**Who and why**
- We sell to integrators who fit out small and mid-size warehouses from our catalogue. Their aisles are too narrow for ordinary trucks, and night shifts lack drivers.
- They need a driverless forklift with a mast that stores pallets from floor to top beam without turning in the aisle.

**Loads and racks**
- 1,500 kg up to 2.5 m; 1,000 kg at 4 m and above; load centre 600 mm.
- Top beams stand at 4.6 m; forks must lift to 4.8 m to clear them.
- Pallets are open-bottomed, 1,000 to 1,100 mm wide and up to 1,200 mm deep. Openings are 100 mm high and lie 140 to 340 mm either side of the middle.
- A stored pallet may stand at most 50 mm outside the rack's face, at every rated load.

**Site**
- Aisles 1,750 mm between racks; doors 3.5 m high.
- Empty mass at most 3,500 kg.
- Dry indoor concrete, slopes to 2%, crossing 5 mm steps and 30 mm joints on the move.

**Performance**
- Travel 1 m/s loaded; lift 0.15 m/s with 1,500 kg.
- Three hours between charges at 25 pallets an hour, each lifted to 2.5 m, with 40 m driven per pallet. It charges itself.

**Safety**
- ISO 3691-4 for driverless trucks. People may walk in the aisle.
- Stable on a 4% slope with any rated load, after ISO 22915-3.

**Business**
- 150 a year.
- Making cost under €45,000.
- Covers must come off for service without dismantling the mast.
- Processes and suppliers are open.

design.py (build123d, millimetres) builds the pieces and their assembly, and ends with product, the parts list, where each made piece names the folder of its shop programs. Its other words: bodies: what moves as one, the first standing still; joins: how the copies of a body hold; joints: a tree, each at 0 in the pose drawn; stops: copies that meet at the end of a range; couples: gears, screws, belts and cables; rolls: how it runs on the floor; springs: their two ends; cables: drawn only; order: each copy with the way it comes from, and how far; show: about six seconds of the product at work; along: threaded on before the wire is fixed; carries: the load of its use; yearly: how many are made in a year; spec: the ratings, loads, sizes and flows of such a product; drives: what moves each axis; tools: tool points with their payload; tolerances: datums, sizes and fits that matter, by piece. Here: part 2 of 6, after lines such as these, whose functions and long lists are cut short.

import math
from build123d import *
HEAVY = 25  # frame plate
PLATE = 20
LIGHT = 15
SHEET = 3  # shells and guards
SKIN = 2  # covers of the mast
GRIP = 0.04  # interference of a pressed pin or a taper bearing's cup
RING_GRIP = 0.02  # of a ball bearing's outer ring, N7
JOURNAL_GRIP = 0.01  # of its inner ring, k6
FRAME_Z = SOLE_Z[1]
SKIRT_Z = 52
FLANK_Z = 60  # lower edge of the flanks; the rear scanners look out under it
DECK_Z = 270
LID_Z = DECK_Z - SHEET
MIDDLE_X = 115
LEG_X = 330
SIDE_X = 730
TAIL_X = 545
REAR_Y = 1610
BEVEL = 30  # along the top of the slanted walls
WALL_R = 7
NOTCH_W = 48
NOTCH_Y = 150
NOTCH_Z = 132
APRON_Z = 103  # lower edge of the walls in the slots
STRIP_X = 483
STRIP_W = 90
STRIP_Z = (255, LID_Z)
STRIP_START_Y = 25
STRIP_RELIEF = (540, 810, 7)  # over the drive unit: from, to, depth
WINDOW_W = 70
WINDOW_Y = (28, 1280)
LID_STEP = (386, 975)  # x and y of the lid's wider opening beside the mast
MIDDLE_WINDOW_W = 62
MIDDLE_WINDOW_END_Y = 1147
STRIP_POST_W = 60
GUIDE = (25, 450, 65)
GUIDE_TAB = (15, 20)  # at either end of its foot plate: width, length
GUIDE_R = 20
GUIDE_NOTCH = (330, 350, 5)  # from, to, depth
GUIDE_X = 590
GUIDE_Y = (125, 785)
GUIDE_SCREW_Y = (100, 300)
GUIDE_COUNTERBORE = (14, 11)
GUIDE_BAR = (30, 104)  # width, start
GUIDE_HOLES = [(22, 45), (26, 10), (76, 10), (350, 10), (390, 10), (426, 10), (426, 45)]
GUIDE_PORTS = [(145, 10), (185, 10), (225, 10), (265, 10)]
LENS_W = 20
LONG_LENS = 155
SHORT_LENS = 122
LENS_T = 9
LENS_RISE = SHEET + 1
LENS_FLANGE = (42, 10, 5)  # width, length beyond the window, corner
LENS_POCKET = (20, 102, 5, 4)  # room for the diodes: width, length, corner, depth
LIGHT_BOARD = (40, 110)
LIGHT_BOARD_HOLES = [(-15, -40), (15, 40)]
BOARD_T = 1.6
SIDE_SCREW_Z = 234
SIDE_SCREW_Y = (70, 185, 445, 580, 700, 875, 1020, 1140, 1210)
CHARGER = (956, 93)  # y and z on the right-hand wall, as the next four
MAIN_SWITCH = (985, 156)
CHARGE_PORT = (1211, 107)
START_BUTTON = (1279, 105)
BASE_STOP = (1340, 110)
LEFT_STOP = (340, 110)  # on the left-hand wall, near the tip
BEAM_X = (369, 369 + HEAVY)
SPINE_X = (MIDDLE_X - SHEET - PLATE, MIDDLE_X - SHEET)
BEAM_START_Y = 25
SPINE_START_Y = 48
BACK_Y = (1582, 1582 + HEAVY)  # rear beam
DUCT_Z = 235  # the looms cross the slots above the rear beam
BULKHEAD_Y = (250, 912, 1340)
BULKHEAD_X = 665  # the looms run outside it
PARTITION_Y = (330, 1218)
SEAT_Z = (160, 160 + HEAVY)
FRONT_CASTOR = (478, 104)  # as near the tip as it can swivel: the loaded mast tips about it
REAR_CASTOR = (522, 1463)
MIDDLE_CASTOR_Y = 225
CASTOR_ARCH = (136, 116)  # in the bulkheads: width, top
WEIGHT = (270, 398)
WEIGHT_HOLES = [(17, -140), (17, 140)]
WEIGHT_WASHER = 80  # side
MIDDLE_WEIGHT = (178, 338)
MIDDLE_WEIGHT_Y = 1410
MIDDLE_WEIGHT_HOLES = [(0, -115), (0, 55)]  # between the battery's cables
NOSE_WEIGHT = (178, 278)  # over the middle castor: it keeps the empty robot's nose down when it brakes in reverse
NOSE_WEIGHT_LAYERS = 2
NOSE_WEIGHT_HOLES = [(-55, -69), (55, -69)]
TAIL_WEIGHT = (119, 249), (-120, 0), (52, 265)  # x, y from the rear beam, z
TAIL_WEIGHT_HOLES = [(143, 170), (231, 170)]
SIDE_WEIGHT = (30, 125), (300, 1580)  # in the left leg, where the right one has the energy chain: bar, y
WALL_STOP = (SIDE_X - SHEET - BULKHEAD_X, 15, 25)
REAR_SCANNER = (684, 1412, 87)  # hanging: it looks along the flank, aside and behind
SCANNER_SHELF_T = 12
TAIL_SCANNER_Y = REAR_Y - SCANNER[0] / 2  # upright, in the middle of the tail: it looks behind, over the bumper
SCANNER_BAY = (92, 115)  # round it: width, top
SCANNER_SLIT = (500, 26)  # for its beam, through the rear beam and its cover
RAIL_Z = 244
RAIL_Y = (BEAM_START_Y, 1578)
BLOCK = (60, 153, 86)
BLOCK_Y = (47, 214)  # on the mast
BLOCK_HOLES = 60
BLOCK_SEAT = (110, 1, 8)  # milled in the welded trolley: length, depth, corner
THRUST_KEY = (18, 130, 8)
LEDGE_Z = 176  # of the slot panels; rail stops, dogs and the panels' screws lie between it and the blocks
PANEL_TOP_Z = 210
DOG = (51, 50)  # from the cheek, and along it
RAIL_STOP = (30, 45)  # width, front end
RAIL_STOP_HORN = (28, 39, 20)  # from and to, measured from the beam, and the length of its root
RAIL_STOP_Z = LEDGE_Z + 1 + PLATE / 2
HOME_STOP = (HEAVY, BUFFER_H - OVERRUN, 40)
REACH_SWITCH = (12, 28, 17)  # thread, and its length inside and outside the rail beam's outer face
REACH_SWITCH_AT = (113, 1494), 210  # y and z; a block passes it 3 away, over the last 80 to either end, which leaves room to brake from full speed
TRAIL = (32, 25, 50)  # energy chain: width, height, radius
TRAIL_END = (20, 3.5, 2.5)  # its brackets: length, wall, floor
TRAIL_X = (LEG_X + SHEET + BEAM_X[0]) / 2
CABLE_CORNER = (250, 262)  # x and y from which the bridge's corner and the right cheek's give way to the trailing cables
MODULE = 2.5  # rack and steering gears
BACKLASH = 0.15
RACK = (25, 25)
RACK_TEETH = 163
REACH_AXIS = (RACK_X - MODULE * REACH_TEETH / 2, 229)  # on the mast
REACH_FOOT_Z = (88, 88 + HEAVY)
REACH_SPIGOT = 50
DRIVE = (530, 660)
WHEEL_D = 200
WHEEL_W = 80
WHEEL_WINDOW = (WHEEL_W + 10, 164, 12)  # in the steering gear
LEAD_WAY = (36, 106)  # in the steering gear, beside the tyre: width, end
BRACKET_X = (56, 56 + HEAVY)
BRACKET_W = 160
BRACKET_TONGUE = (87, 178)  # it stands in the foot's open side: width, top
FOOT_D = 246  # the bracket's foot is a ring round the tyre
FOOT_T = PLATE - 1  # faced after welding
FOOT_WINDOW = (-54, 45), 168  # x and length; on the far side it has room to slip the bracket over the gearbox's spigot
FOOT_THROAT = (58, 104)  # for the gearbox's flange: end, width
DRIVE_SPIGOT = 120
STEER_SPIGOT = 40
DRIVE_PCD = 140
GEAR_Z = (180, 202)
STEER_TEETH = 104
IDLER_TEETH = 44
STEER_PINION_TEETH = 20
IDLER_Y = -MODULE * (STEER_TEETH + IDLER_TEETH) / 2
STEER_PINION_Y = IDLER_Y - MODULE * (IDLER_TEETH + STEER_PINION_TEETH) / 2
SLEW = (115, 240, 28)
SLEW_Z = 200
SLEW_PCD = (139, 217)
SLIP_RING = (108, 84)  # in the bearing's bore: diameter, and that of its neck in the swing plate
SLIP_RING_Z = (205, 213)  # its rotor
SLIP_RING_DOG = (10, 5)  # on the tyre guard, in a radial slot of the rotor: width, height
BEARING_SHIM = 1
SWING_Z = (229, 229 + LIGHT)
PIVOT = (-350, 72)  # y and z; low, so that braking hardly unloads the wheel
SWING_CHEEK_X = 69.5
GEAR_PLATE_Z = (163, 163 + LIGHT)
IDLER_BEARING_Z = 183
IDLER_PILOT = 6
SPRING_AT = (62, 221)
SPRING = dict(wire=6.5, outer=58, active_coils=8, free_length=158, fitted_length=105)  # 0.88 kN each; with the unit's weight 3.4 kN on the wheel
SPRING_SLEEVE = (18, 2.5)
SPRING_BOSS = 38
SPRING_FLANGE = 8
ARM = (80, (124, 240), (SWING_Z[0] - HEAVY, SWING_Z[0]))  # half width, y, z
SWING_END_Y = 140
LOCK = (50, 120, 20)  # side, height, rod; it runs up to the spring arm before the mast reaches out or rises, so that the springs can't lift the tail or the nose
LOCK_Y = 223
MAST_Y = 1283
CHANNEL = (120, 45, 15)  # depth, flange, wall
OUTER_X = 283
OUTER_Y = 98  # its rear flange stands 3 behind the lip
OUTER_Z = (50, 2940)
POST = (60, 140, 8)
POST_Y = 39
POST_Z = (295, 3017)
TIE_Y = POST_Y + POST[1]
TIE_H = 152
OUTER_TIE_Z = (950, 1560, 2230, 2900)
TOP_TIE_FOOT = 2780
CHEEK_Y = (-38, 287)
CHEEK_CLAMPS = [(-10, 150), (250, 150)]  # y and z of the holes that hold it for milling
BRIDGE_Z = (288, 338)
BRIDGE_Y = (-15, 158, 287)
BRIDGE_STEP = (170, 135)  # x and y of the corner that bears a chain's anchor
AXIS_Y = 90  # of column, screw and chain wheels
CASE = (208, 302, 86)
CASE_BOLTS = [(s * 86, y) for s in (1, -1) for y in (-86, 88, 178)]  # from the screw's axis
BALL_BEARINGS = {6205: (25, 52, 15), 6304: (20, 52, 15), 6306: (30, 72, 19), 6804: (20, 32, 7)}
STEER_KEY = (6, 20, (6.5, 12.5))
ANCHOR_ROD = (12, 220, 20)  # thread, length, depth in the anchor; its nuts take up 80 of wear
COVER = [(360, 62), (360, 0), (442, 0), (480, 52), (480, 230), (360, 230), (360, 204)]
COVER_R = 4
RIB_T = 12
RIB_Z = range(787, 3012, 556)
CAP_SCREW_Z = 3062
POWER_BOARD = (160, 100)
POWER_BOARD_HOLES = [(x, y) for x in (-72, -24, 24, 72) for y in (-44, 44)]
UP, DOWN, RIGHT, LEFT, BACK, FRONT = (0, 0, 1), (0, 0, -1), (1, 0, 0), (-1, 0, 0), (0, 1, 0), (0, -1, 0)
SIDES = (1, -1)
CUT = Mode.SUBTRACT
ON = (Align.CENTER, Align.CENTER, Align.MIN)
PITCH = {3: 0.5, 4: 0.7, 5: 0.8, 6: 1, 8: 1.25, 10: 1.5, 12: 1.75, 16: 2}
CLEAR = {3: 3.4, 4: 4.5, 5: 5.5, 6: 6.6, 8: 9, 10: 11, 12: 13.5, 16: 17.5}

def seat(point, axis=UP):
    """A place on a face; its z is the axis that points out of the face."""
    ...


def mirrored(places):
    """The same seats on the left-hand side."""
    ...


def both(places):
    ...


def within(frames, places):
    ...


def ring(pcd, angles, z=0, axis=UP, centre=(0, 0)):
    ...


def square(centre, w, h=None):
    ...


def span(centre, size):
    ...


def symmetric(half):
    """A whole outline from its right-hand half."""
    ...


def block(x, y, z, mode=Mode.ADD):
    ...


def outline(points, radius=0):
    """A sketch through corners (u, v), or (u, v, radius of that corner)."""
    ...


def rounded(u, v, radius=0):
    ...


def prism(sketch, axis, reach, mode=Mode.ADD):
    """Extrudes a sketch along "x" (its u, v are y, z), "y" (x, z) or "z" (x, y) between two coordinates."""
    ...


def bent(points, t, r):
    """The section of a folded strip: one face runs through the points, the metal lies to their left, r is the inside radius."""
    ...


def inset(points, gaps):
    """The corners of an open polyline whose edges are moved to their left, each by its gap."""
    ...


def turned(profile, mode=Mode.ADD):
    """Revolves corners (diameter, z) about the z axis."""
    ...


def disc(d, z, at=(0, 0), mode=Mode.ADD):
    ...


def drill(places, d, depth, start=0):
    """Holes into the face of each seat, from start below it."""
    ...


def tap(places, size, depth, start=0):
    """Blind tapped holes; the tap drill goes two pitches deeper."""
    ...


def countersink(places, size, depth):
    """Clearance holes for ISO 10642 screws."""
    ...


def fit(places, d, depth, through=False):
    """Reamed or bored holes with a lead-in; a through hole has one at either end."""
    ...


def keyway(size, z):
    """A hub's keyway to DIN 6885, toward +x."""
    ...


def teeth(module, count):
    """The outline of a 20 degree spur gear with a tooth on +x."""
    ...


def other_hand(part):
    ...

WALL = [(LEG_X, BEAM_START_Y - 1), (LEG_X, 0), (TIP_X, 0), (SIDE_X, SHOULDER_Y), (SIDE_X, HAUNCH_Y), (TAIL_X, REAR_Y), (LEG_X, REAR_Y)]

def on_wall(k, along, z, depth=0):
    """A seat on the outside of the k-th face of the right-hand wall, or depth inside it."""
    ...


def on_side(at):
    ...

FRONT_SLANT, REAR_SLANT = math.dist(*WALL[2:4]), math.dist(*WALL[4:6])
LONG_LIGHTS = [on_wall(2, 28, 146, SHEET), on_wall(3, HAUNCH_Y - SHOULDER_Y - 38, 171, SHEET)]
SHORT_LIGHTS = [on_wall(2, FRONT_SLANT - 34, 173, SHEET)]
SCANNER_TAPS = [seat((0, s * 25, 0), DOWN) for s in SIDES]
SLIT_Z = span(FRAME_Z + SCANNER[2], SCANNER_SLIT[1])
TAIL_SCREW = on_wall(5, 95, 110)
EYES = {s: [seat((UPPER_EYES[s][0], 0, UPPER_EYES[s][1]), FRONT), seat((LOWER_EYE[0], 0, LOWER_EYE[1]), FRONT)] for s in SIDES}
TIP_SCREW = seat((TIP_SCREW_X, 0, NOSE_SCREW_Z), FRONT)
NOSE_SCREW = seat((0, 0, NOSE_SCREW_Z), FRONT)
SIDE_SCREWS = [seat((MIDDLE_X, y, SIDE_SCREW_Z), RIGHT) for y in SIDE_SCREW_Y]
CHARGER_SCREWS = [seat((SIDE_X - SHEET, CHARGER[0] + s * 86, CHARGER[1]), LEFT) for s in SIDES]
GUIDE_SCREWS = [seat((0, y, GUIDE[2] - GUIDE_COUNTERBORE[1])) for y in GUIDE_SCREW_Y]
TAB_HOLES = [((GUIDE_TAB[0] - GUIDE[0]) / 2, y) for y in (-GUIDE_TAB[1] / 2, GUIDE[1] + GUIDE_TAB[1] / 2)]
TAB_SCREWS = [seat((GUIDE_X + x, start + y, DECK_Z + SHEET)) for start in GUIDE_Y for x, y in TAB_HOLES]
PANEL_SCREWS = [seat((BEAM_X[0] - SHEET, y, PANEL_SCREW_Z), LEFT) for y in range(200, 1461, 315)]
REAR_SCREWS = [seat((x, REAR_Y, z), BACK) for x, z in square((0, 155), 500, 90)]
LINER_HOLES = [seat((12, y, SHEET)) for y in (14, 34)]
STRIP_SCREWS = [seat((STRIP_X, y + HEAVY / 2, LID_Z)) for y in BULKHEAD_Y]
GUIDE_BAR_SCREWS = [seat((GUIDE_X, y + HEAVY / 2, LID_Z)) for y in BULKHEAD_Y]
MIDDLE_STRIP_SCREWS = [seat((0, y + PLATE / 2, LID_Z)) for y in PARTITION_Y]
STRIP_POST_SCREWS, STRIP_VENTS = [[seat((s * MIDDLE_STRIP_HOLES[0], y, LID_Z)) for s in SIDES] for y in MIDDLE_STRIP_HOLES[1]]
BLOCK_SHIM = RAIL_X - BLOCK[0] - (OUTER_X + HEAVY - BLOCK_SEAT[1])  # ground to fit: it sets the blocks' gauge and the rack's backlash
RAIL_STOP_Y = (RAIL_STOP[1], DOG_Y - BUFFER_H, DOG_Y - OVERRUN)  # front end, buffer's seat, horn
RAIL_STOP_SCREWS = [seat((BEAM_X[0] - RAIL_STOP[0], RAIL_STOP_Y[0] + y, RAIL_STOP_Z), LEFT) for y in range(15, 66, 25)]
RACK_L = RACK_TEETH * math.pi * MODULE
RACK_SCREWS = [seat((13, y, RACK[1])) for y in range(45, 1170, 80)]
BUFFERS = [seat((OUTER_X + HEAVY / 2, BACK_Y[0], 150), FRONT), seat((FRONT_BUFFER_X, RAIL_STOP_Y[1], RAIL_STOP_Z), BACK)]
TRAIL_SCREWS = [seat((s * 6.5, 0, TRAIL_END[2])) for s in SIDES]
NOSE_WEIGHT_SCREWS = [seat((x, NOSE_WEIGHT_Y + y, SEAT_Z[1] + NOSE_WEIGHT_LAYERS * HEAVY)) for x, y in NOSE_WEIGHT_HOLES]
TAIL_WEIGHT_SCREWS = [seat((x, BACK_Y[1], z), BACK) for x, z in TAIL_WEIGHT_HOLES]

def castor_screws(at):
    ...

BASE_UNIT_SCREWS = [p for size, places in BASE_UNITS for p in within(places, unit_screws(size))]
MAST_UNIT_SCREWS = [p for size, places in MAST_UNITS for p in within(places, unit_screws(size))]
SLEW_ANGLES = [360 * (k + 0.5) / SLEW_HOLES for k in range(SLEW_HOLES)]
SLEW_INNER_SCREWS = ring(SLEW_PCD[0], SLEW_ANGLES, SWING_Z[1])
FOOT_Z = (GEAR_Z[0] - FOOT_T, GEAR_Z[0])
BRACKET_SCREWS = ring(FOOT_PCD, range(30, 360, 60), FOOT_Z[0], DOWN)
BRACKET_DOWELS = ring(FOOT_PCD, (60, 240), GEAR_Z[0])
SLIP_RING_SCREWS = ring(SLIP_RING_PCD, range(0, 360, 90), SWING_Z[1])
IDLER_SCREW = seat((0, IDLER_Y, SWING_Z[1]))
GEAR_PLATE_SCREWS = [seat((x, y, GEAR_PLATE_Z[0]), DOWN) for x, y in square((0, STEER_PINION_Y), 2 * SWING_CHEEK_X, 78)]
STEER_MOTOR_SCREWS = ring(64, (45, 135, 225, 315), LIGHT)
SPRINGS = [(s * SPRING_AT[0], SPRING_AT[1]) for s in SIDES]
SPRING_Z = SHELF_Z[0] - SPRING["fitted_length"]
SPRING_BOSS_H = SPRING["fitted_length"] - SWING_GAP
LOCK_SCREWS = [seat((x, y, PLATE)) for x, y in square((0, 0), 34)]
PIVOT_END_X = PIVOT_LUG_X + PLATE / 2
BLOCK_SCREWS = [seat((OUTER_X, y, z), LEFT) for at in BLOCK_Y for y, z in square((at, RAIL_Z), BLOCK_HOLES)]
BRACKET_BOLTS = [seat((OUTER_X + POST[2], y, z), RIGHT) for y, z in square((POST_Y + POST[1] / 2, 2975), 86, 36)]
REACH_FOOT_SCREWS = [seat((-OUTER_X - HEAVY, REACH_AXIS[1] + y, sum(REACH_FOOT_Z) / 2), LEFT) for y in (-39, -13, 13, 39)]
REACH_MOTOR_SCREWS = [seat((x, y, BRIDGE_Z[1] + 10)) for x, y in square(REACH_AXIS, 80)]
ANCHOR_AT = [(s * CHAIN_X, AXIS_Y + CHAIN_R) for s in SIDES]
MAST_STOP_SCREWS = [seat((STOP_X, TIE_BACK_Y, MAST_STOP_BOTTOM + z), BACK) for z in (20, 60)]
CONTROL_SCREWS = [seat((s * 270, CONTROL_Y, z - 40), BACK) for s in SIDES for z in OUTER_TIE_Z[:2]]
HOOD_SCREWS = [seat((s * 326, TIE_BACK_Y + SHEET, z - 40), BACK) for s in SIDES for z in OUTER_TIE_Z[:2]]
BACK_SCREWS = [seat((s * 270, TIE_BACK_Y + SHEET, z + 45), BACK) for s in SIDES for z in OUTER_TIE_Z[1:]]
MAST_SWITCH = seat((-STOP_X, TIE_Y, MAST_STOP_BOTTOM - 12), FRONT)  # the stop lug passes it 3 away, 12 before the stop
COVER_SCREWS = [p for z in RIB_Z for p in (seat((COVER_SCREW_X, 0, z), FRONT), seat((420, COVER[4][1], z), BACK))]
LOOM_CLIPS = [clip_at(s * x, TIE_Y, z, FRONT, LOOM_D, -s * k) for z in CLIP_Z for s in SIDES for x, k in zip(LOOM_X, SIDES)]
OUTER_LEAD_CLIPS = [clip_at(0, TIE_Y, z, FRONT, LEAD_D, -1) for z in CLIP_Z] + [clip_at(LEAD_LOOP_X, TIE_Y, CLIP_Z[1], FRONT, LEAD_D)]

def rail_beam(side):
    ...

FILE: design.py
def make_right_rail_beam():
    return rail_beam(1)


def make_left_rail_beam():
    return other_hand(rail_beam(-1))


def make_scanner_shelf():
    (x, y, _), back = REAR_SCANNER, BULKHEAD_Y[2] + HEAVY
    with BuildPart() as shelf:  # the wall bears on its toe
        prism(outline([(612 - x, back - y), (SIDE_X - SHEET - x, back - y), (SIDE_X - SHEET - x, back + 20 - y), (28, back + 20 - y, 4), (28, 40, 10), (-30, 40, 10)]), "z", span(0, SCANNER_SHELF_T))
        drill([Pos(0, 0, -SCANNER_SHELF_T / 2) * p for p in SCANNER_TAPS], CLEAR[6], SCANNER_SHELF_T)
    return shelf.part


def make_home_stop():
    with BuildPart() as stop:  # the cheek meets it once the buffer has given way
        Box(*HOME_STOP)
    return stop.part


def make_spine():
    with BuildPart() as spine:
        prism(outline([(SPINE_START_Y, SEAT_Z[0]), (PARTITION_Y[0], SEAT_Z[0], 20), (PARTITION_Y[0], FRAME_Z), (BACK_Y[0], FRAME_Z), (BACK_Y[0], STRIP_Z[0]), (SPINE_START_Y, STRIP_Z[0])]), "x", span(0, PLATE))
        drill([seat((PLATE / 2, y, SIDE_SCREW_Z), RIGHT) for y in SIDE_SCREW_Y], 5, PLATE)
    return spine.part


def scanner_opening(low, y):
    """The tail scanner's bay, and the slit for its beam from low up."""
    prism(rounded(span(0, SCANNER_BAY[0]), (0, SCANNER_BAY[1]), 8), "y", y, CUT)
    prism(rounded(span(0, SCANNER_SLIT[0]), (low, SLIT_Z[1]), 8), "y", y, CUT)


def make_rear_beam():
    with BuildPart() as beam:
        block((10 - TAIL_X, TAIL_X - 10), (0, HEAVY), (FRAME_Z, DUCT_Z))
        scanner_opening(SLIT_Z[0], (0, HEAVY))
        home = Pos(0, -BACK_Y[0], 0)
        tap(within([home], REAR_SCREWS + both([TAIL_SCREW])), 5, 12, SHEET)
        tap(within([home], both(BUFFERS[:1])), 6, 14)
        countersink(within([home], both(TAIL_WEIGHT_SCREWS)), 12, HEAVY)
    return beam.part


def make_bulkhead():
    slot, end = span(STRIP_X - BEAM_X[1], STRIP_W + 2), BULKHEAD_X - BEAM_X[1]
    with BuildPart() as bulkhead:  # the deck strip and the guide bar lie on its step
        block((0, end), span(0, HEAVY), (FRAME_Z, LID_Z))
        block((slot[0], end), span(0, HEAVY), (STRIP_Z[0], LID_Z), CUT)
        prism(rounded((slot[1] + 6, slot[1] + 42), (DUCT_Z - 10, LID_Z + 20), 10), "y", span(0, HEAVY), CUT)  # for the motor leads
        prism(rounded(span(REAR_CASTOR[0] - BEAM_X[1], CASTOR_ARCH[0]), (0, CASTOR_ARCH[1]), 15), "y", span(0, HEAVY), CUT)  # the rear castor swings through it
        tap([seat((x - BEAM_X[1], 0, STRIP_Z[0])) for x in (STRIP_X, GUIDE_X)], 8, 16)
    return bulkhead.part


def make_partition():
    with BuildPart() as partition:
        block((-SPINE_X[0], SPINE_X[0]), span(0, PLATE), (FRAME_Z, STRIP_Z[0]))
        for s in SIDES:
            for z in ((DUCT_Z - 10, DECK_Z), (0, FRAME_Z + 14)):  # for leads
                prism(rounded(span(s * 64, 30), z, 10), "y", span(0, PLATE), CUT)
        tap([seat((0, 0, STRIP_Z[0]))], 8, 16)
    return partition.part


def castor_seat(corners, at, side, shell_screw=None):
    """A plate over a castor, with the tapped holes of the units that stand on it and of a shell's screw in its front edge."""
    with BuildPart() as plate:
        prism(outline([(side * (x - at[0]), y - at[1]) for x, y in corners]), "z", (0, HEAVY))
        home = Pos(-side * at[0], -at[1], -SEAT_Z[0])
        countersink(within([home], castor_screws((side * at[0], at[1]))), 10, HEAVY)
        if units := [p for p in BASE_UNIT_SCREWS if at[0] and math.dist((side * p.position.X, p.position.Y), at) < 200]:
            tap(within([home], units), 5, 12, 4)
        if not at[0]:
            drill(within([home], NOSE_WEIGHT_SCREWS), 12, HEAVY, NOSE_WEIGHT_LAYERS * HEAVY)
        if shell_screw:
            tap([home * shell_screw], 5, 12, corners[0][1])
    return plate.part


FRONT_SEAT = [(BEAM_X[1], BEAM_START_Y), (528, BEAM_START_Y), (BULKHEAD_X, 222), (BULKHEAD_X, BULKHEAD_Y[0]), (BEAM_X[1], BULKHEAD_Y[0])]
REAR_SEAT = [(436, BULKHEAD_Y[2] + HEAVY), (BULKHEAD_X, BULKHEAD_Y[2] + HEAVY), (BULKHEAD_X, 1490), (TAIL_X + 10, BACK_Y[0]), (436, BACK_Y[0])]


def make_right_front_seat():
    return castor_seat(FRONT_SEAT, FRONT_CASTOR, 1)


def make_left_front_seat():
    return castor_seat(FRONT_SEAT, FRONT_CASTOR, -1, mirrored([TIP_SCREW])[0])


def make_right_rear_seat():
    return castor_seat(REAR_SEAT, REAR_CASTOR, 1)


def make_left_rear_seat():
    return castor_seat(REAR_SEAT, REAR_CASTOR, -1)


def make_middle_seat():
    return castor_seat(symmetric([(SPINE_X[0], SHEET), (SPINE_X[0], PARTITION_Y[0])]), (0, MIDDLE_CASTOR_Y), 1, NOSE_SCREW)


def make_nose_post():
    with BuildPart() as post:
        block(span(0, 100), (0, PLATE), (0, SEAT_Z[0] - FRAME_Z))
    return post.part


def make_strip_post():
    with BuildPart() as post:  # it stands on the middle seat, under the strip's front end
        block(span(0, STRIP_POST_W), span(0, PLATE), (SEAT_Z[1], STRIP_Z[0]))
        tap([seat((p.position.X, 0, STRIP_Z[0])) for p in STRIP_POST_SCREWS], 8, 16)
    return post.part


def make_pivot_lug():
    reach = DRIVE[1] + PIVOT[0] - BULKHEAD_Y[0] - HEAVY
    with BuildPart() as lug:
        prism(outline([(-reach, FRAME_Z - PIVOT[1]), (26, FRAME_Z - PIVOT[1]), (26, 22, 18), (-reach, 40)]), "x", span(0, PLATE))
        fit([seat((PLATE / 2, 0, 0), RIGHT)], 20, PLATE, through=True)
    return lug.part


def make_spring_shelf():
    reach = BULKHEAD_Y[1] - DRIVE[1] - SPRING_AT[1]
    with BuildPart() as shelf:
        prism(outline(symmetric([(98, -30, 10), (98, reach)])), "z", (0, PLATE))
        drill([seat((x, 0, PLATE)) for x, _ in SPRINGS], SPRING_SLEEVE[0] + 9, PLATE)
        lock = Pos(0, LOCK_Y - SPRING_AT[1], 0)
        drill([lock * Pos(0, 0, PLATE)], LOCK[2] + 2, PLATE)
        countersink(within([lock], LOCK_SCREWS), 6, PLATE)
    return shelf.part


def weight(size, holes, screw=16):
    with BuildPart() as plate:
        prism(rounded(span(0, size[0]), span(0, size[1]), 15), "z", (0, HEAVY))
        drill([seat((x, y, HEAVY)) for x, y in holes], CLEAR[screw], HEAVY)
    return plate.part


def make_counterweight():
    return weight(WEIGHT, WEIGHT_HOLES)


def make_middle_counterweight():
    with BuildPart() as plate:  # the tail scanner stands in its notch, and its lead rises there
        add(weight(MIDDLE_WEIGHT, MIDDLE_WEIGHT_HOLES))
        with BuildSketch():
            with Locations((0, TAIL_SCANNER_Y - MIDDLE_WEIGHT_Y + SCANNER_BAY[0] / 2)):
                SlotCenterToCenter(SCANNER_BAY[0], SCANNER_BAY[0], rotation=90)
        extrude(amount=HEAVY, mode=CUT)
    return plate.part


def make_weight_washer():
    with BuildPart() as plate:  # it keeps a screw's head from sinking into the lead
        prism(rounded(span(0, WEIGHT_WASHER), span(0, WEIGHT_WASHER), 8), "z", (0, SHEET))
        drill([seat((0, 0, SHEET))], CLEAR[16], SHEET)
    return plate.part


def make_nose_weight():
    return weight(NOSE_WEIGHT, NOSE_WEIGHT_HOLES, 12)


def tail_weight(side):
    x, y, z = TAIL_WEIGHT
    with BuildPart() as lump:  # in the slot, behind the mast; the left one stands over the reach pinion, round its shaft
        if side > 0:
            block(x, y, z)
        else:
            block((x[0], OUTER_X - 14), y, (REACH_FOOT_Z[1] + 2, z[1]))
            prism(rounded(span(-REACH_AXIS[0], 44), (2 * y[0], MAST_Y + REACH_AXIS[1] - BACK_Y[0] + 26), 20), "z", z, CUT)
        tap([seat((u, 0, v), BACK) for u, v in TAIL_WEIGHT_HOLES], 12, 28)
    return lump.part


def make_right_tail_weight():
    return tail_weight(1)


def make_left_tail_weight():
    return other_hand(tail_weight(-1))


def make_side_weight():
    (w, h), y = SIDE_WEIGHT
    with BuildPart() as bar:
        block((0, w), y, (FRAME_Z, FRAME_Z + h))
    return bar.part


STRIP_T = STRIP_Z[1] - STRIP_Z[0]


def strip(corners, screws, relieved=True):
    with BuildPart() as bar:
        prism(outline(corners), "z", (0, STRIP_T))
        countersink([seat((0, p.position.Y, STRIP_T)) for p in screws], 8, STRIP_T)
        if relieved:
            block(span(0, STRIP_W), STRIP_RELIEF[:2], (0, STRIP_RELIEF[2]), CUT)
    return bar.part


def guide_bar():
    (w, start), end = GUIDE_BAR, BULKHEAD_Y[2] + HEAVY
    home = Pos(-GUIDE_X, 0, LID_Z - DECK_Z - SHEET - STRIP_Z[0])
    with BuildPart() as bar:  # the guides' screws clamp the lid to it; its point follows the bevel
        add(strip([(-w / 2, start), (-4, start), (w / 2, start + 28), (w / 2, end), (-w / 2, end)], GUIDE_BAR_SCREWS))
        drill([seat((0, y + s, STRIP_T)) for y in GUIDE_Y for s in GUIDE_SCREW_Y], 8, STRIP_T)
        drill(within([home], TAB_SCREWS), 5, STRIP_T)
    return bar.part


def make_right_guide_bar():
    return guide_bar()


def make_left_guide_bar():
    return other_hand(guide_bar())


def make_deck_strip():
    return strip(symmetric([(STRIP_W / 2, STRIP_START_Y), (STRIP_W / 2, BULKHEAD_Y[2] + HEAVY + 10)]), STRIP_SCREWS)


def make_middle_strip():
    home = Pos(0, 0, -STRIP_Z[0])
    with BuildPart() as bar:
        add(strip(symmetric([(STRIP_W / 2, STRIP_START_Y), (STRIP_W / 2, PARTITION_Y[1] + PLATE + 10)]), MIDDLE_STRIP_SCREWS, False))
        countersink(within([home], STRIP_POST_SCREWS), 8, STRIP_T)
        drill(within([home], STRIP_VENTS), 6, STRIP_T)
    return bar.part


def make_rail_stop():
    w, (near, far, root), (front, pad, horn) = RAIL_STOP[0], RAIL_STOP_HORN, RAIL_STOP_Y
    home = Pos(-BEAM_X[0], 0, -RAIL_STOP_Z)
    with BuildPart() as stop:  # the front block passes over it; the trolley's dog meets its buffer, and then its horn
        prism(outline([(0, front), (0, pad), (-near, pad), (-near, horn), (-far, horn), (-far, pad - root), (-w, pad - root), (-w, front, 4)]), "z", span(0, PLATE))
        drill(within([home], RAIL_STOP_SCREWS), CLEAR[10], w)
        tap([home * BUFFERS[1]], 6, 13)
    return stop.part


def make_rack():
    step, lean = math.pi * MODULE, math.tan(math.radians(20))
    flank = [(-MODULE, step / 4 - BACKLASH / 2 - MODULE * lean), (1.25 * MODULE, step / 4 - BACKLASH / 2 + 1.25 * MODULE * lean)]
    gaps = [p for k in range(RACK_TEETH) for p in (*[(x, k * step + y) for x, y in flank], *[(x, (k + 1) * step - y) for x, y in reversed(flank)])]
    with BuildPart() as rack:
        prism(outline([(-MODULE, 0), *gaps, (-MODULE, RACK_L), (RACK[0] - MODULE, RACK_L), (RACK[0] - MODULE, 0)]), "z", (0, RACK[1]))
        countersink(RACK_SCREWS, 6, RACK[1])
    return rack.part


# ==== Shells of the base: with the mast in place, the outer ones slide off sideways and the middle one forward

def slot_in_wall(place, w, h, r):
    extrude(Plane(place).offset(5) * rounded(span(0, w), span(0, h), r), amount=-SHEET - 10, dir=Plane(place).z_dir, mode=CUT)


def lens_outline(length, play=0):
    with BuildSketch() as sketch:
        SlotOverall(length + play, LENS_W + play, rotation=90)
    return sketch.sketch


def wall(side):
    low = LID_Z - BEVEL + SHEET
    with BuildPart() as shell:
        prism(bent(WALL, SHEET, WALL_R), "z", (SKIRT_Z, LID_Z))
        block((LEG_X - 1, LEG_X + NOTCH_W), (-1, BEAM_START_Y), (SKIRT_Z, NOTCH_Z), CUT)
        for k in (2, 4):  # the slanted faces and their corners end under the bevel; the faces beside them fall to meet it
            for j, end in ((k - 1, 1), (k + 1, 0)):
                a, b, c = [Vector(*WALL[i]) for i in ((j, j + 1, j + 2) if end else (j + 1, j, j - 1))]
                turn = math.radians((b - a).get_angle(c - b))
                run, corner = BEVEL / math.sin(turn), (WALL_R + SHEET) * math.tan(turn / 2) + 1
                face, way = Plane(on_wall(j, math.dist(*WALL[j:j + 2]) * end, 0)), -1 if end else 1
                extrude(face.offset(1) * outline([(way * run, LID_Z), (way * corner, low), (-way * 5, low), (-way * 5, LID_Z)]), amount=-SHEET - 10, dir=face.z_dir, mode=CUT)
            length = math.dist(*WALL[k:k + 2])
            slot_in_wall(on_wall(k, length / 2, low + BEVEL), length + 2, 2 * BEVEL, 0)
        for places, length in ((LONG_LIGHTS, LONG_LENS), (SHORT_LIGHTS, SHORT_LENS)):
            for place in places:
                extrude(Plane(place) * lens_outline(length, 0.4), amount=SHEET, dir=Plane(place).z_dir, mode=CUT)
        for k, start, end in ((2, (15, SKIRT_Z), FRONT_SLANT - 50), (4, (REAR_SLANT - 12, FLANK_Z), 50)):  # the lower edge rises to the flank
            face = Plane(on_wall(k, 0, 0))
            far = FRONT_SLANT if k == 2 else 0
            extrude(face.offset(1) * outline([(start[0], 0), start, (end, FLANK_Z), (far, FLANK_Z), (far, 0)]), amount=-SHEET - 2, dir=face.z_dir, mode=CUT)
        block((SIDE_X - 20, SIDE_X), (0, REAR_Y), (SKIRT_Z, FLANK_Z), CUT)
        drill([TAIL_SCREW], CLEAR[5], SHEET)
        drill(EYES[side][:1], 30.5, SHEET)
        drill(EYES[side][1:], 18.5, SHEET)
        if side > 0:
            slot_in_wall(on_side(CHARGER), 150, 36, 6)
            drill(CHARGER_SCREWS, CLEAR[5], SHEET)
            slot_in_wall(on_side(MAIN_SWITCH), 60.4, 46.4, 0)
            drill([on_side(CHARGE_PORT)], 36.5, SHEET)
            drill([on_side(START_BUTTON)], 16.3, SHEET)
            drill([on_side(BASE_STOP)], 22.3, SHEET)
        else:
            drill([TIP_SCREW], CLEAR[5], SHEET)
            drill([on_side(LEFT_STOP)], 22.3, SHEET)
    return shell.part


def make_right_wall():
    return wall(1)


def make_left_wall():
    return other_hand(wall(-1))


LID_EDGE = inset(WALL, [SHEET / 2, SHEET / 2, BEVEL, SHEET / 2, BEVEL, SHEET / 2])


def make_lid():
    inner = BEAM_X[0] - 4  # the rail's top lies open for the blocks
    tip, tail = BEAM_START_Y - 1, RAIL_Y[1] + 1
    with BuildPart() as lid:
        prism(outline([(*LID_EDGE[0], WALL_R + SHEET / 2), *LID_EDGE[1:], (LEG_X, LID_EDGE[-1][1]), (LEG_X, tail), (LID_STEP[0], tail), LID_STEP, (inner, LID_STEP[1]), (inner, tip), (LID_EDGE[0][0], tip)]), "z", span(0, SHEET))
        prism(rounded(span(STRIP_X, WINDOW_W), WINDOW_Y, 4), "z", span(0, SHEET), CUT)
        drill([seat((GUIDE_X, y + s, SHEET / 2)) for y in GUIDE_Y for s in GUIDE_SCREW_Y], CLEAR[8], SHEET)
        drill([seat((p.position.X, p.position.Y, SHEET / 2)) for p in TAB_SCREWS], CLEAR[5], SHEET)
    return lid.part


def bevel_ends(k):
    """How far along the k-th face the bevel's lower and upper edges start and end."""
    origin, way = Vector(*WALL[k]), (Vector(*WALL[k + 1]) - Vector(*WALL[k])).normalized()
    lower, upper = inset(WALL[k - 1:k + 3], [SHEET + 1, SHEET, SHEET + 1]), inset(WALL[k - 1:k + 3], [SHEET + 1, BEVEL, SHEET + 1])
    return [[(Vector(*p) - origin).dot(way) for p in edge] for edge in (lower, upper)]


def bevel(k):
    lower, upper = bevel_ends(k)
    width = (BEVEL - SHEET) * math.sqrt(2)
    with BuildPart() as band:
        prism(outline([(lower[0] + 3, 0), (lower[1] - 3, 0), (upper[1], width), (upper[0], width)]), "z", span(0, SHEET))
    return band.part


def bevel_places(k):
    right = Plane(on_wall(k, 0, LID_Z - BEVEL + SHEET, SHEET) * Rot(-45, 0, 0) * Pos(0, 0, SHEET / 2))
    flip = lambda v: (-v.X, v.Y, v.Z)
    return [Location(right), Location(Plane(flip(right.origin), x_dir=flip(right.x_dir), z_dir=flip(-right.z_dir)))]


def make_front_bevel():
    return bevel(2)


def make_rear_bevel():
    return bevel(4)


def make_wall_stop():
    with BuildPart() as stop:  # the wall's lower edge bears on it
        block(span(0, WALL_STOP[0]), (0, WALL_STOP[2]), span(0, WALL_STOP[1]))
    return stop.part


TIP_BOSS = (12, 3)  # tube and wall


def make_tip_boss():
    d, t = TIP_BOSS
    with BuildPart() as boss:  # it reaches from the wall to the castor's seat
        disc(d, (-BEAM_START_Y, -SHEET))
        disc(d - 2 * t, (-BEAM_START_Y, -SHEET), mode=CUT)
    return boss.part


def make_right_slot_panel():
    with BuildPart() as panel:
        prism(bent([(BEAM_X[0] - SHEET, PANEL_TOP_Z), (BEAM_X[0] - SHEET, LEDGE_Z), (LEG_X, LEDGE_Z), (LEG_X, APRON_Z)], SHEET, SHEET), "y", RAIL_Y)
        block((LEG_X, LEG_X + SHEET), (BEAM_START_Y, NOTCH_Y), (APRON_Z, NOTCH_Z), CUT)
        drill(PANEL_SCREWS, CLEAR[5], SHEET)
        block((BEAM_X[0] - 3 * SHEET, BEAM_X[0]), (BEAM_START_Y, RAIL_STOP_Y[1] + 2), (LEDGE_Z - SHEET, PANEL_TOP_Z), CUT)  # the rail stop bears on the beam
        block((BEAM_X[0] - SHEET, BEAM_X[0]), span(REACH_SWITCH_AT[0][1], REACH_SWITCH[0] + 8), span(REACH_SWITCH_AT[1], REACH_SWITCH[0] + 4), CUT)
    return panel.part

def make_left_slot_panel():
    return other_hand(make_right_slot_panel())


def make_outward_liner():
    with BuildPart() as liner:
        prism(bent([(0, 0), (NOTCH_W + SHEET, 0), (NOTCH_W + SHEET, NOTCH_Z - FRAME_Z - 0.5)], SHEET, SHEET), "y", (SHEET + 0.5, NOTCH_Y))
        drill(LINER_HOLES, CLEAR[5], SHEET)
    return liner.part


def make_inward_liner():
    return other_hand(make_outward_liner())


def make_middle_shell():
    with BuildPart() as shell:
        prism(bent(symmetric([(MIDDLE_X, APRON_Z), (MIDDLE_X, DECK_Z)]), SHEET, SHEET), "y", (SHEET, RAIL_Y[1]))
        block((-MIDDLE_X, MIDDLE_X), (SHEET, NOTCH_Y), (APRON_Z, NOTCH_Z), CUT)
        prism(rounded(span(0, MIDDLE_WINDOW_W), (WINDOW_Y[0], MIDDLE_WINDOW_END_Y), 4), "z", (LID_Z, DECK_Z), CUT)
        drill(both(SIDE_SCREWS), CLEAR[5], SHEET)
    return shell.part


def make_middle_nose():
    half = [(MIDDLE_X - NOTCH_W, SKIRT_Z - 3), (MIDDLE_X - NOTCH_W, NOTCH_Z), (MIDDLE_X - 1, NOTCH_Z), (MIDDLE_X - 1, DECK_Z - 1, 5)]
    with BuildPart() as nose:
        prism(outline(symmetric(half)), "y", (0, SHEET))
        drill([NOSE_SCREW], CLEAR[5], SHEET)
    return nose.part


def make_rear_cover():
    front = RAIL_Y[1] + 1 - REAR_Y
    with BuildPart() as cover:
        prism(bent([(0, SKIRT_Z), (0, DECK_Z), (front, DECK_Z)], SHEET, SHEET), "x", (1 - LEG_X, LEG_X - 1))
        home = Pos(0, -REAR_Y, 0)
        drill(within([home], REAR_SCREWS), CLEAR[5], SHEET)
        scanner_opening(0, (-SHEET, 0))
    return cover.part


def guide(ports):
    w, length, h = GUIDE
    with BuildPart() as bar:
        prism(outline([(0, 0), (length, 0), (length, h, GUIDE_R), (0, h, GUIDE_R)]), "x", span(0, w))
        block(span(0, w), GUIDE_NOTCH[:2], (h - GUIDE_NOTCH[2], h), CUT)
        drill([seat((w / 2, y, z), RIGHT) for y, z in GUIDE_HOLES], 5.5, w)
        if ports:
            drill([seat((w / 2, y, z), RIGHT) for y, z in ports], 10.5, w)
        drill([seat((0, 0, 31), FRONT)], 9, 12)
        drill(GUIDE_SCREWS, CLEAR[8], h)
        drill(GUIDE_SCREWS, *GUIDE_COUNTERBORE, -GUIDE_COUNTERBORE[1])
    return bar.part


def make_pallet_guide():
    return guide([])


def make_ported_guide():
    return guide(GUIDE_PORTS)


def make_guide_foot():
    (w, length, _), (tab, reach) = GUIDE, GUIDE_TAB
    with BuildPart() as foot:
        prism(outline([(-w / 2, -reach, 6), (tab - w / 2, -reach, 6), (tab - w / 2, 0), (w / 2, 0), (w / 2, length), (tab - w / 2, length), (tab - w / 2, length + reach, 6), (-w / 2, length + reach, 6)]), "z", span(0, SHEET))
        drill([seat((0, y, SHEET / 2)) for y in GUIDE_SCREW_Y], CLEAR[8], SHEET)
        drill([seat((x, y, SHEET / 2)) for x, y in TAB_HOLES], CLEAR[5], SHEET)
    return foot.part


def lens(length):
    with BuildPart() as part:
        prism(rounded(span(0, LENS_FLANGE[0]), span(0, length + LENS_FLANGE[1]), LENS_FLANGE[2]), "z", (-LENS_T, 0))
        prism(lens_outline(length), "z", (0, LENS_RISE))
        prism(rounded(span(0, LENS_POCKET[0]), span(0, LENS_POCKET[1]), LENS_POCKET[2]), "z", (-LENS_T, LENS_POCKET[3] - LENS_T), CUT)
        drill([seat((x, y, 0)) for x, y in LIGHT_BOARD_HOLES], 3, LENS_T)
    return part.part


def make_long_lens():
    return lens(LONG_LENS)


def make_short_lens():
    return lens(SHORT_LENS)


def board(size, holes):
    with BuildPart() as part:
        Box(*size, BOARD_T, align=ON)
        drill([seat((x, y, BOARD_T)) for x, y in holes], 3.2, BOARD_T)
    return part.part


def make_light_board():
    return board(LIGHT_BOARD, LIGHT_BOARD_HOLES)


def make_power_board():
    return board(POWER_BOARD, POWER_BOARD_HOLES)


# ==== Drive unit

def make_swing_plate():
    edge = SWING_CHEEK_X + LIGHT / 2
    half = [(edge, PIVOT[0] - 26), (edge, -130), (100, -70, 30), (100, 70, 30), (ARM[0] - 10, SWING_END_Y)]
    with BuildPart() as plate:
        prism(outline(symmetric(half)), "z", SWING_Z)
        disc(SLIP_RING[1] + 1, SWING_Z, mode=CUT)
        countersink(SLIP_RING_SCREWS, 4, LIGHT)
        countersink(SLEW_INNER_SCREWS, 8, LIGHT)
        fit([seat((0, IDLER_Y, SWING_Z[0]), DOWN)], 20, LIGHT)
        countersink([IDLER_SCREW], 12, LIGHT)
    return plate.part


def make_spring_arm():
    half, y, z = ARM
    with BuildPart() as arm:  # it hangs under the swing plate's end, so that it can rise under the deck
        prism(rounded((-half, half), y, 8), "z", z)
        drill([seat((*at, z[1])) for at in SPRINGS], 12, HEAVY)
    return arm.part


def make_swing_cheek():
    y = PIVOT[0] - 24, STEER_PINION_Y + 50
    with BuildPart() as cheek:
        leg, foot = PIVOT[0] + 26, PIVOT[1] - 22
        prism(outline([(y[0], foot, 20), (leg, foot, 20), (leg, GEAR_PLATE_Z[1], 6), (y[1], GEAR_PLATE_Z[1]), (y[1], SWING_Z[0]), (y[0], SWING_Z[0])]), "x", span(0, LIGHT))
        fit([seat((LIGHT / 2, *PIVOT), RIGHT)], 23, LIGHT)
        tap([seat((0, p.position.Y, GEAR_PLATE_Z[1]), DOWN) for p in GEAR_PLATE_SCREWS[:2]], 8, 18)
    return cheek.part


def make_gear_plate():
    with BuildPart() as plate:
        prism(rounded(span(0, 2 * SWING_CHEEK_X + 24), span(0, 102), 8), "z", (0, LIGHT))
        fit([seat((0, 0, 0), DOWN)], STEER_SPIGOT, LIGHT)
        countersink(STEER_MOTOR_SCREWS, 6, LIGHT)
        drill(within([Pos(0, -STEER_PINION_Y, -GEAR_PLATE_Z[0])], GEAR_PLATE_SCREWS), CLEAR[8], LIGHT)
    return plate.part


def make_bearing_shim():
    with BuildPart() as shim:  # it keeps the swing plate off the outer ring
        disc(166, (0, BEARING_SHIM))
        disc(SLEW[0], (0, BEARING_SHIM), mode=CUT)
        drill(ring(SLEW_PCD[0], SLEW_ANGLES, BEARING_SHIM), CLEAR[8], BEARING_SHIM)
    return shim.part


def make_steering_gear():
    with BuildPart() as gear:
        prism(teeth(MODULE, STEER_TEETH), "z", GEAR_Z)
        fit([seat((0, 0, GEAR_Z[1]))], SLEW[1] + 0.04, GEAR_Z[1] - SLEW_Z)  # pilot for the bearing
        disc(204, (SLEW_Z - 2, SLEW_Z), mode=CUT)
        prism(rounded(span(0, WHEEL_WINDOW[0]), span(0, WHEEL_WINDOW[1]), WHEEL_WINDOW[2]), "z", GEAR_Z, CUT)  # for the tyre
        prism(rounded((0, LEAD_WAY[1]), span(0, LEAD_WAY[0]), WHEEL_WINDOW[2]), "z", (GEAR_Z[0], SLEW_Z), CUT)  # for the motor's leads
        drill(ring(SLEW_PCD[1], SLEW_ANGLES, SLEW_Z), 8, PLATE)
        drill(BRACKET_SCREWS, 10, PLATE, FOOT_T)
        fit(within(BRACKET_DOWELS, [Rot(180, 0, 0)]), 6, PLATE)
    return gear.part


def make_wheel_bracket():
    r, tongue = BRACKET_W / 2, BRACKET_TONGUE[0] / 2
    shoulder, top = FOOT_Z[0] - WHEEL_D / 2, BRACKET_TONGUE[1] - WHEEL_D / 2
    with BuildPart() as bracket:  # its shoulders and its tongue are welded to the foot
        with BuildSketch(Plane.XY.offset(BRACKET_X[0])):
            Circle(r)
            Rectangle(BRACKET_W, r, align=(Align.CENTER, Align.MIN), mode=CUT)
            add(outline(symmetric([(r, 0), (r, shoulder), (tongue, shoulder), (tongue, top)])))
        extrude(amount=HEAVY)
        fit([seat((0, 0, BRACKET_X[0]), DOWN)], DRIVE_SPIGOT + 0.04, HEAVY)
        drill(ring(DRIVE_PCD, range(0, 360, 60), BRACKET_X[1]), CLEAR[8], HEAVY)
    return bracket.part


def make_bracket_foot():
    x, length = FOOT_WINDOW
    with BuildPart() as foot:  # it spreads the wheel's moment over six screws and two dowels in the steering gear
        disc(FOOT_D, FOOT_Z)
        prism(rounded(x, span(0, length), WHEEL_WINDOW[2]), "z", FOOT_Z, CUT)
        prism(rounded((0, FOOT_THROAT[0]), span(0, FOOT_THROAT[1]), 4), "z", FOOT_Z, CUT)
        block((0, FOOT_D / 2), span(0, BRACKET_TONGUE[0] + 1), FOOT_Z, CUT)
        drill(BRACKET_SCREWS, CLEAR[10], FOOT_T)
        fit(BRACKET_DOWELS, 6, FOOT_T)
    return foot.part


GUARD_X = WHEEL_W / 2 + 2


def make_tyre_guard():
    foot, shoulder = BRACKET_TONGUE[1] - WHEEL_D / 2, SLIP_RING_Z[0] - 2 - WHEEL_D / 2
    top = SLIP_RING_Z[0] + SLIP_RING_DOG[1] - WHEEL_D / 2
    with BuildPart() as guard:  # it stands on the bracket, between the tyre and the motor's leads; its dog turns the slip ring
        prism(bent([(foot, BRACKET_X[1] - 8), (foot, GUARD_X), (top, GUARD_X)], SKIN, SKIN), "x", span(0, LEAD_WAY[0] - 4))
        for s in SIDES:
            block((s * SLIP_RING_DOG[0] / 2, s * LEAD_WAY[0] / 2), (shoulder, top), (GUARD_X, GUARD_X + SKIN), CUT)
    return guard.part


IDLER_BEARING = BALL_BEARINGS[6304]


def make_idler():
    seat_top = IDLER_BEARING_Z + IDLER_BEARING[2] - GEAR_Z[0]
    with BuildPart() as gear:
        prism(teeth(MODULE, IDLER_TEETH), "z", (0, GEAR_Z[1] - GEAR_Z[0]))
        fit([seat((0, 0, 0), DOWN)], IDLER_BEARING[1] - RING_GRIP, seat_top)
        disc(45, (0, GEAR_Z[1] - GEAR_Z[0]), mode=CUT)
    return gear.part


def stud(foot, shoulder, d, journal):
    """Screwed to a plate below z = 0 by M12. Above the corners of its foot stand a shoulder, a journal for 20 mm bearings and a circlip's groove."""
    clip = shoulder + journal
    with BuildPart() as pin:
        turned([*foot, (27, foot[-1][1]), (27, shoulder), (d, shoulder), (d, clip), (19, clip), (19, clip + 1.3), (d, clip + 1.3), (d, clip + 3.5), (19, clip + 4), (0, clip + 4)])
        tap([seat((0, 0, foot[0][1]), DOWN)], 12, 22)
    return pin.part


def make_idler_stud():
    collar = SWING_Z[0] - GEAR_Z[1] - 2
    foot = [(0, -IDLER_PILOT), (19, -IDLER_PILOT), (19.98, 0.5 - IDLER_PILOT), (19.98, 0), (44, 0), (44, collar)]
    return stud(foot, SWING_Z[0] - IDLER_BEARING_Z - IDLER_BEARING[2], 20 + JOURNAL_GRIP, IDLER_BEARING[2])


def make_steering_pinion():
    h = GEAR_Z[1] - GEAR_Z[0] + 1
    with BuildPart() as gear:
        prism(teeth(MODULE, STEER_PINION_TEETH), "z", (0, h))
        fit([seat((0, 0, 0), DOWN)], 20, h)
        keyway(STEER_KEY, (0, h))
    return gear.part


def washer(d, size, t):
    with BuildPart() as part:
        disc(d, (0, t))
        countersink([seat((0, 0, t))], size, t)
    return part.part


def make_shaft_washer():
    return washer(34, 8, 6)


def make_pivot_pin():
    clip = 2 * PIVOT_END_X + 0.3
    with BuildPart() as pin:
        turned([(0, 5), (26, 5), (28, 4), (28, 0), (20 + GRIP, 0), (20 + GRIP, 2 - PLATE), (19.96, 1 - PLATE), (19.96, -clip), (19, -clip), (19, -clip - 1.3), (19.96, -clip - 1.3), (19.96, -clip - 4), (18, -clip - 5), (0, -clip - 5)])
    return pin.part


def make_wheel_spring():
    with BuildPart() as spring:
        disc(SPRING["outer"], (0, SPRING["fitted_length"]))
        disc(SPRING["outer"] - 2 * SPRING["wire"], (0, SPRING["fitted_length"]), mode=CUT)
    return spring.part


def make_spring_cup():
    with BuildPart() as cup:  # its boss meets the shelf at the top of the wheel's travel
        turned([(CLEAR[12], -SPRING_FLANGE), (SPRING["outer"], -SPRING_FLANGE), (SPRING["outer"], 0), (SPRING_BOSS, 0), (SPRING_BOSS, SPRING_BOSS_H), (CLEAR[12], SPRING_BOSS_H)])
    return cup.part


def make_spring_sleeve():
    d, wall = SPRING_SLEEVE
    with BuildPart() as sleeve:  # the screw clamps it between cup and spring arm
        disc(d, (SPRING_BOSS_H, ARM[2][0] - SPRING_Z))
        disc(d - 2 * wall, (SPRING_BOSS_H, ARM[2][0] - SPRING_Z), mode=CUT)
    return sleeve.part


# ==== Trolley and outer mast: one weldment

def cheek(side):
    with BuildPart() as plate:
        prism(outline([(CHEEK_Y[0], OUTER_Z[0], 10), (CHEEK_Y[1], OUTER_Z[0], 10), (CHEEK_Y[1], BRIDGE_Z[1]), (TIE_Y, BRIDGE_Z[1]), (TIE_Y, POST_Z[0]), (CHEEK_Y[0], POST_Z[0], 10)]), "x", span(0, HEAVY))
        at = lambda places: [seat((HEAVY / 2, p.position.Y, p.position.Z), RIGHT) for p in places]
        drill(at(BLOCK_SCREWS), CLEAR[10], HEAVY)
        drill([seat((HEAVY / 2, *hole), RIGHT) for hole in CHEEK_CLAMPS], CLEAR[8], HEAVY)
        for y in BLOCK_Y:
            prism(rounded(span(y, BLOCK_SEAT[0]), span(RAIL_Z, BLOCK[2]), BLOCK_SEAT[2]), "x", (side * (HEAVY / 2 - BLOCK_SEAT[1]), side * HEAVY / 2), CUT)
        if side > 0:
            prism(rounded((CABLE_CORNER[1], 2 * CHEEK_Y[1]), (0, APRON_Z + 5), 12), "x", span(0, HEAVY), CUT)  # for the trailing cables
        else:
            drill(at(REACH_FOOT_SCREWS), CLEAR[10], HEAVY)
    return plate.part


def make_right_cheek():
    return cheek(1)


def make_left_cheek():
    return cheek(-1)


def make_thrust_key():
    with BuildPart() as bar:  # over a front block and under a rear one, it takes the mast's tipping moment off the blocks' screws
        Box(*THRUST_KEY)
    return bar.part


def make_block_shim():
    with BuildPart() as shim:
        block(span(0, BLOCK_SHIM), span(0, BLOCK_HOLES + 30), span(0, BLOCK[2] - 2))
        drill([seat((BLOCK_SHIM / 2, y, z), RIGHT) for y, z in square((0, 0), BLOCK_HOLES)], CLEAR[10], BLOCK_SHIM)
    return shim.part


def make_stop_dog():
    with BuildPart() as dog:  # it passes between the front block and the slot panel's ledge
        prism(rounded((0, DOG[0]), span(0, DOG[1])), "z", (0, LIGHT))
    return dog.part


def make_cable_arm():
    root, (near, far), top = OUTER_X + HEAVY - TRAIL_X, span(0, TRAIL[0]), FRAME_Z + 2 * TRAIL[2]
    low = FRAME_Z + TRAIL[1] + 6
    with BuildPart() as arm:  # it passes between the slot panel and the energy chain's lower run, and carries the upper one's end
        prism(outline([(root, low), (far, low, 10), (far, top), (near, top), (near, APRON_Z - 4, 2), (root, APRON_Z - 4)]), "y", span(0, PLATE))
        tap(within([Pos(0, 0, top)], TRAIL_SCREWS), 4, 12, TRAIL_END[2])
    return arm.part


def make_bridge():
    tongue = CASE[0] / 2 + 2
    with BuildPart() as bridge:
        prism(outline(symmetric([(tongue, BRIDGE_Y[0]), (tongue, BRIDGE_STEP[1], 8), (*BRIDGE_STEP, 8), (BRIDGE_STEP[0], BRIDGE_Y[1], 8), (OUTER_X, BRIDGE_Y[1]), (OUTER_X, BRIDGE_Y[2])])), "z", BRIDGE_Z)
        disc(62, BRIDGE_Z, (0, AXIS_Y), CUT)
        fit([seat((*REACH_AXIS, BRIDGE_Z[1]))], REACH_SPIGOT, BRIDGE_Z[1] - BRIDGE_Z[0])
        prism(rounded((CABLE_CORNER[0], 2 * OUTER_X), (CABLE_CORNER[1], 2 * BRIDGE_Y[2]), 12), "z", BRIDGE_Z, CUT)  # for the trailing cables
        drill([seat((*at, BRIDGE_Z[1])) for at in ANCHOR_AT], CLEAR[ANCHOR_ROD[0]], BRIDGE_Z[1] - BRIDGE_Z[0])
        bolts = [seat((x, AXIS_Y + y, BRIDGE_Z[1])) for x, y in CASE_BOLTS]
        tap(bolts, 10, 24)
        drill(bolts, 10 - PITCH[10], BRIDGE_Z[1] - BRIDGE_Z[0])
        tap(REACH_MOTOR_SCREWS, 8, 18, 10)
    return bridge.part


def channel(z):
    """A mast channel with its back on x = 0, open toward -x."""
    block((-CHANNEL[1], 0), span(0, CHANNEL[0]), z)
    block((-CHANNEL[1], -CHANNEL[2]), span(0, CHANNEL[0] - 2 * CHANNEL[2]), z, CUT)


def make_right_outer_upright():
    with BuildPart() as upright:
        channel(OUTER_Z)
        drill([seat((0, p.position.Y - OUTER_Y, p.position.Z), RIGHT) for p in BLOCK_SCREWS if abs(p.position.Y - OUTER_Y) < 45], 19, CHANNEL[2])  # for the heads of the block's screws
    return upright.part


def make_left_outer_upright():
    return other_hand(make_right_outer_upright())


def make_post():
    w, d, t = POST
    with BuildPart() as post:
        prism(rounded(span(0, w), span(0, d), 2 * t), "z", POST_Z)
        prism(rounded(span(0, w - 2 * t), span(0, d - 2 * t), t), "z", POST_Z, CUT)
        bolts = [seat((w / 2, p.position.Y - POST_Y - d / 2, p.position.Z), RIGHT) for p in BRACKET_BOLTS]
        drill(bolts, CLEAR[12], w)
        drill(bolts, 20, t)  # the heads pass the outer wall and clamp the inner one
    return post.part


def outer_tie(top):
    with BuildPart() as tie:
        block(span(0, 2 * (OUTER_X + POST[0])), (0, PLATE), (TOP_TIE_FOOT - OUTER_TIE_Z[-1] if top else -TIE_H / 2, TIE_H / 2))
        at = lambda places, z: [seat((p.position.X, PLATE, p.position.Z - z), BACK) for p in places if abs(p.position.Z - z) < TIE_H / 2]
        if top:
            z = OUTER_TIE_Z[-1]
            drill(at(BACK_SCREWS, z), 6, PLATE)
            countersink(at(both(MAST_STOP_SCREWS), z), 10, PLATE)
            drill(at([MAST_SWITCH], z), 12, PLATE)
        else:
            drill(at(CONTROL_SCREWS + HOOD_SCREWS + BACK_SCREWS, OUTER_TIE_Z[1]), 6, PLATE)
            drill(at(LOOM_CLIPS + OUTER_LEAD_CLIPS, OUTER_TIE_Z[2]), 5, PLATE)
            drill(at(MAST_UNIT_SCREWS, OUTER_TIE_Z[1]), CLEAR[6], PLATE)  # for the tips of the brake resistor's screws
    return tie.part


def make_outer_tie():
    return outer_tie(False)


def make_top_tie():
    return outer_tie(True)


def make_cover_rib():
    edge = inset(COVER, [SKIN + 0.3] * 6)
    neck = (COVER[0][1] + 8, TIE_Y - 10)
    with BuildPart() as rib:
        prism(outline([(OUTER_X + POST[0], neck[0]), (edge[0][0], neck[0]), *[(*p, COVER_R) for p in edge], (edge[0][0], neck[1]), (OUTER_X + POST[0], neck[1])]), "z", span(0, RIB_T))
        prism(rounded((385, 520), (60, 198), 20), "z", span(0, RIB_T), CUT)  # for the leads and the buttons
        tap(within([Pos(0, 0, -RIB_Z[0])], COVER_SCREWS[:2]), 4, 10, SKIN + 0.3)
    return rib.part


def make_cap_stay():
    with BuildPart() as stay:
        prism(outline([(-10, 0), (10, 0), (10, CAP_SCREW_Z - POST_Z[1] + 10, 4), (-10, CAP_SCREW_Z - POST_Z[1] + 10, 4)]), "y", span(0, 8))
        drill([seat((0, 4, CAP_SCREW_Z - POST_Z[1]), BACK)], 4, 8)
    return stay.part
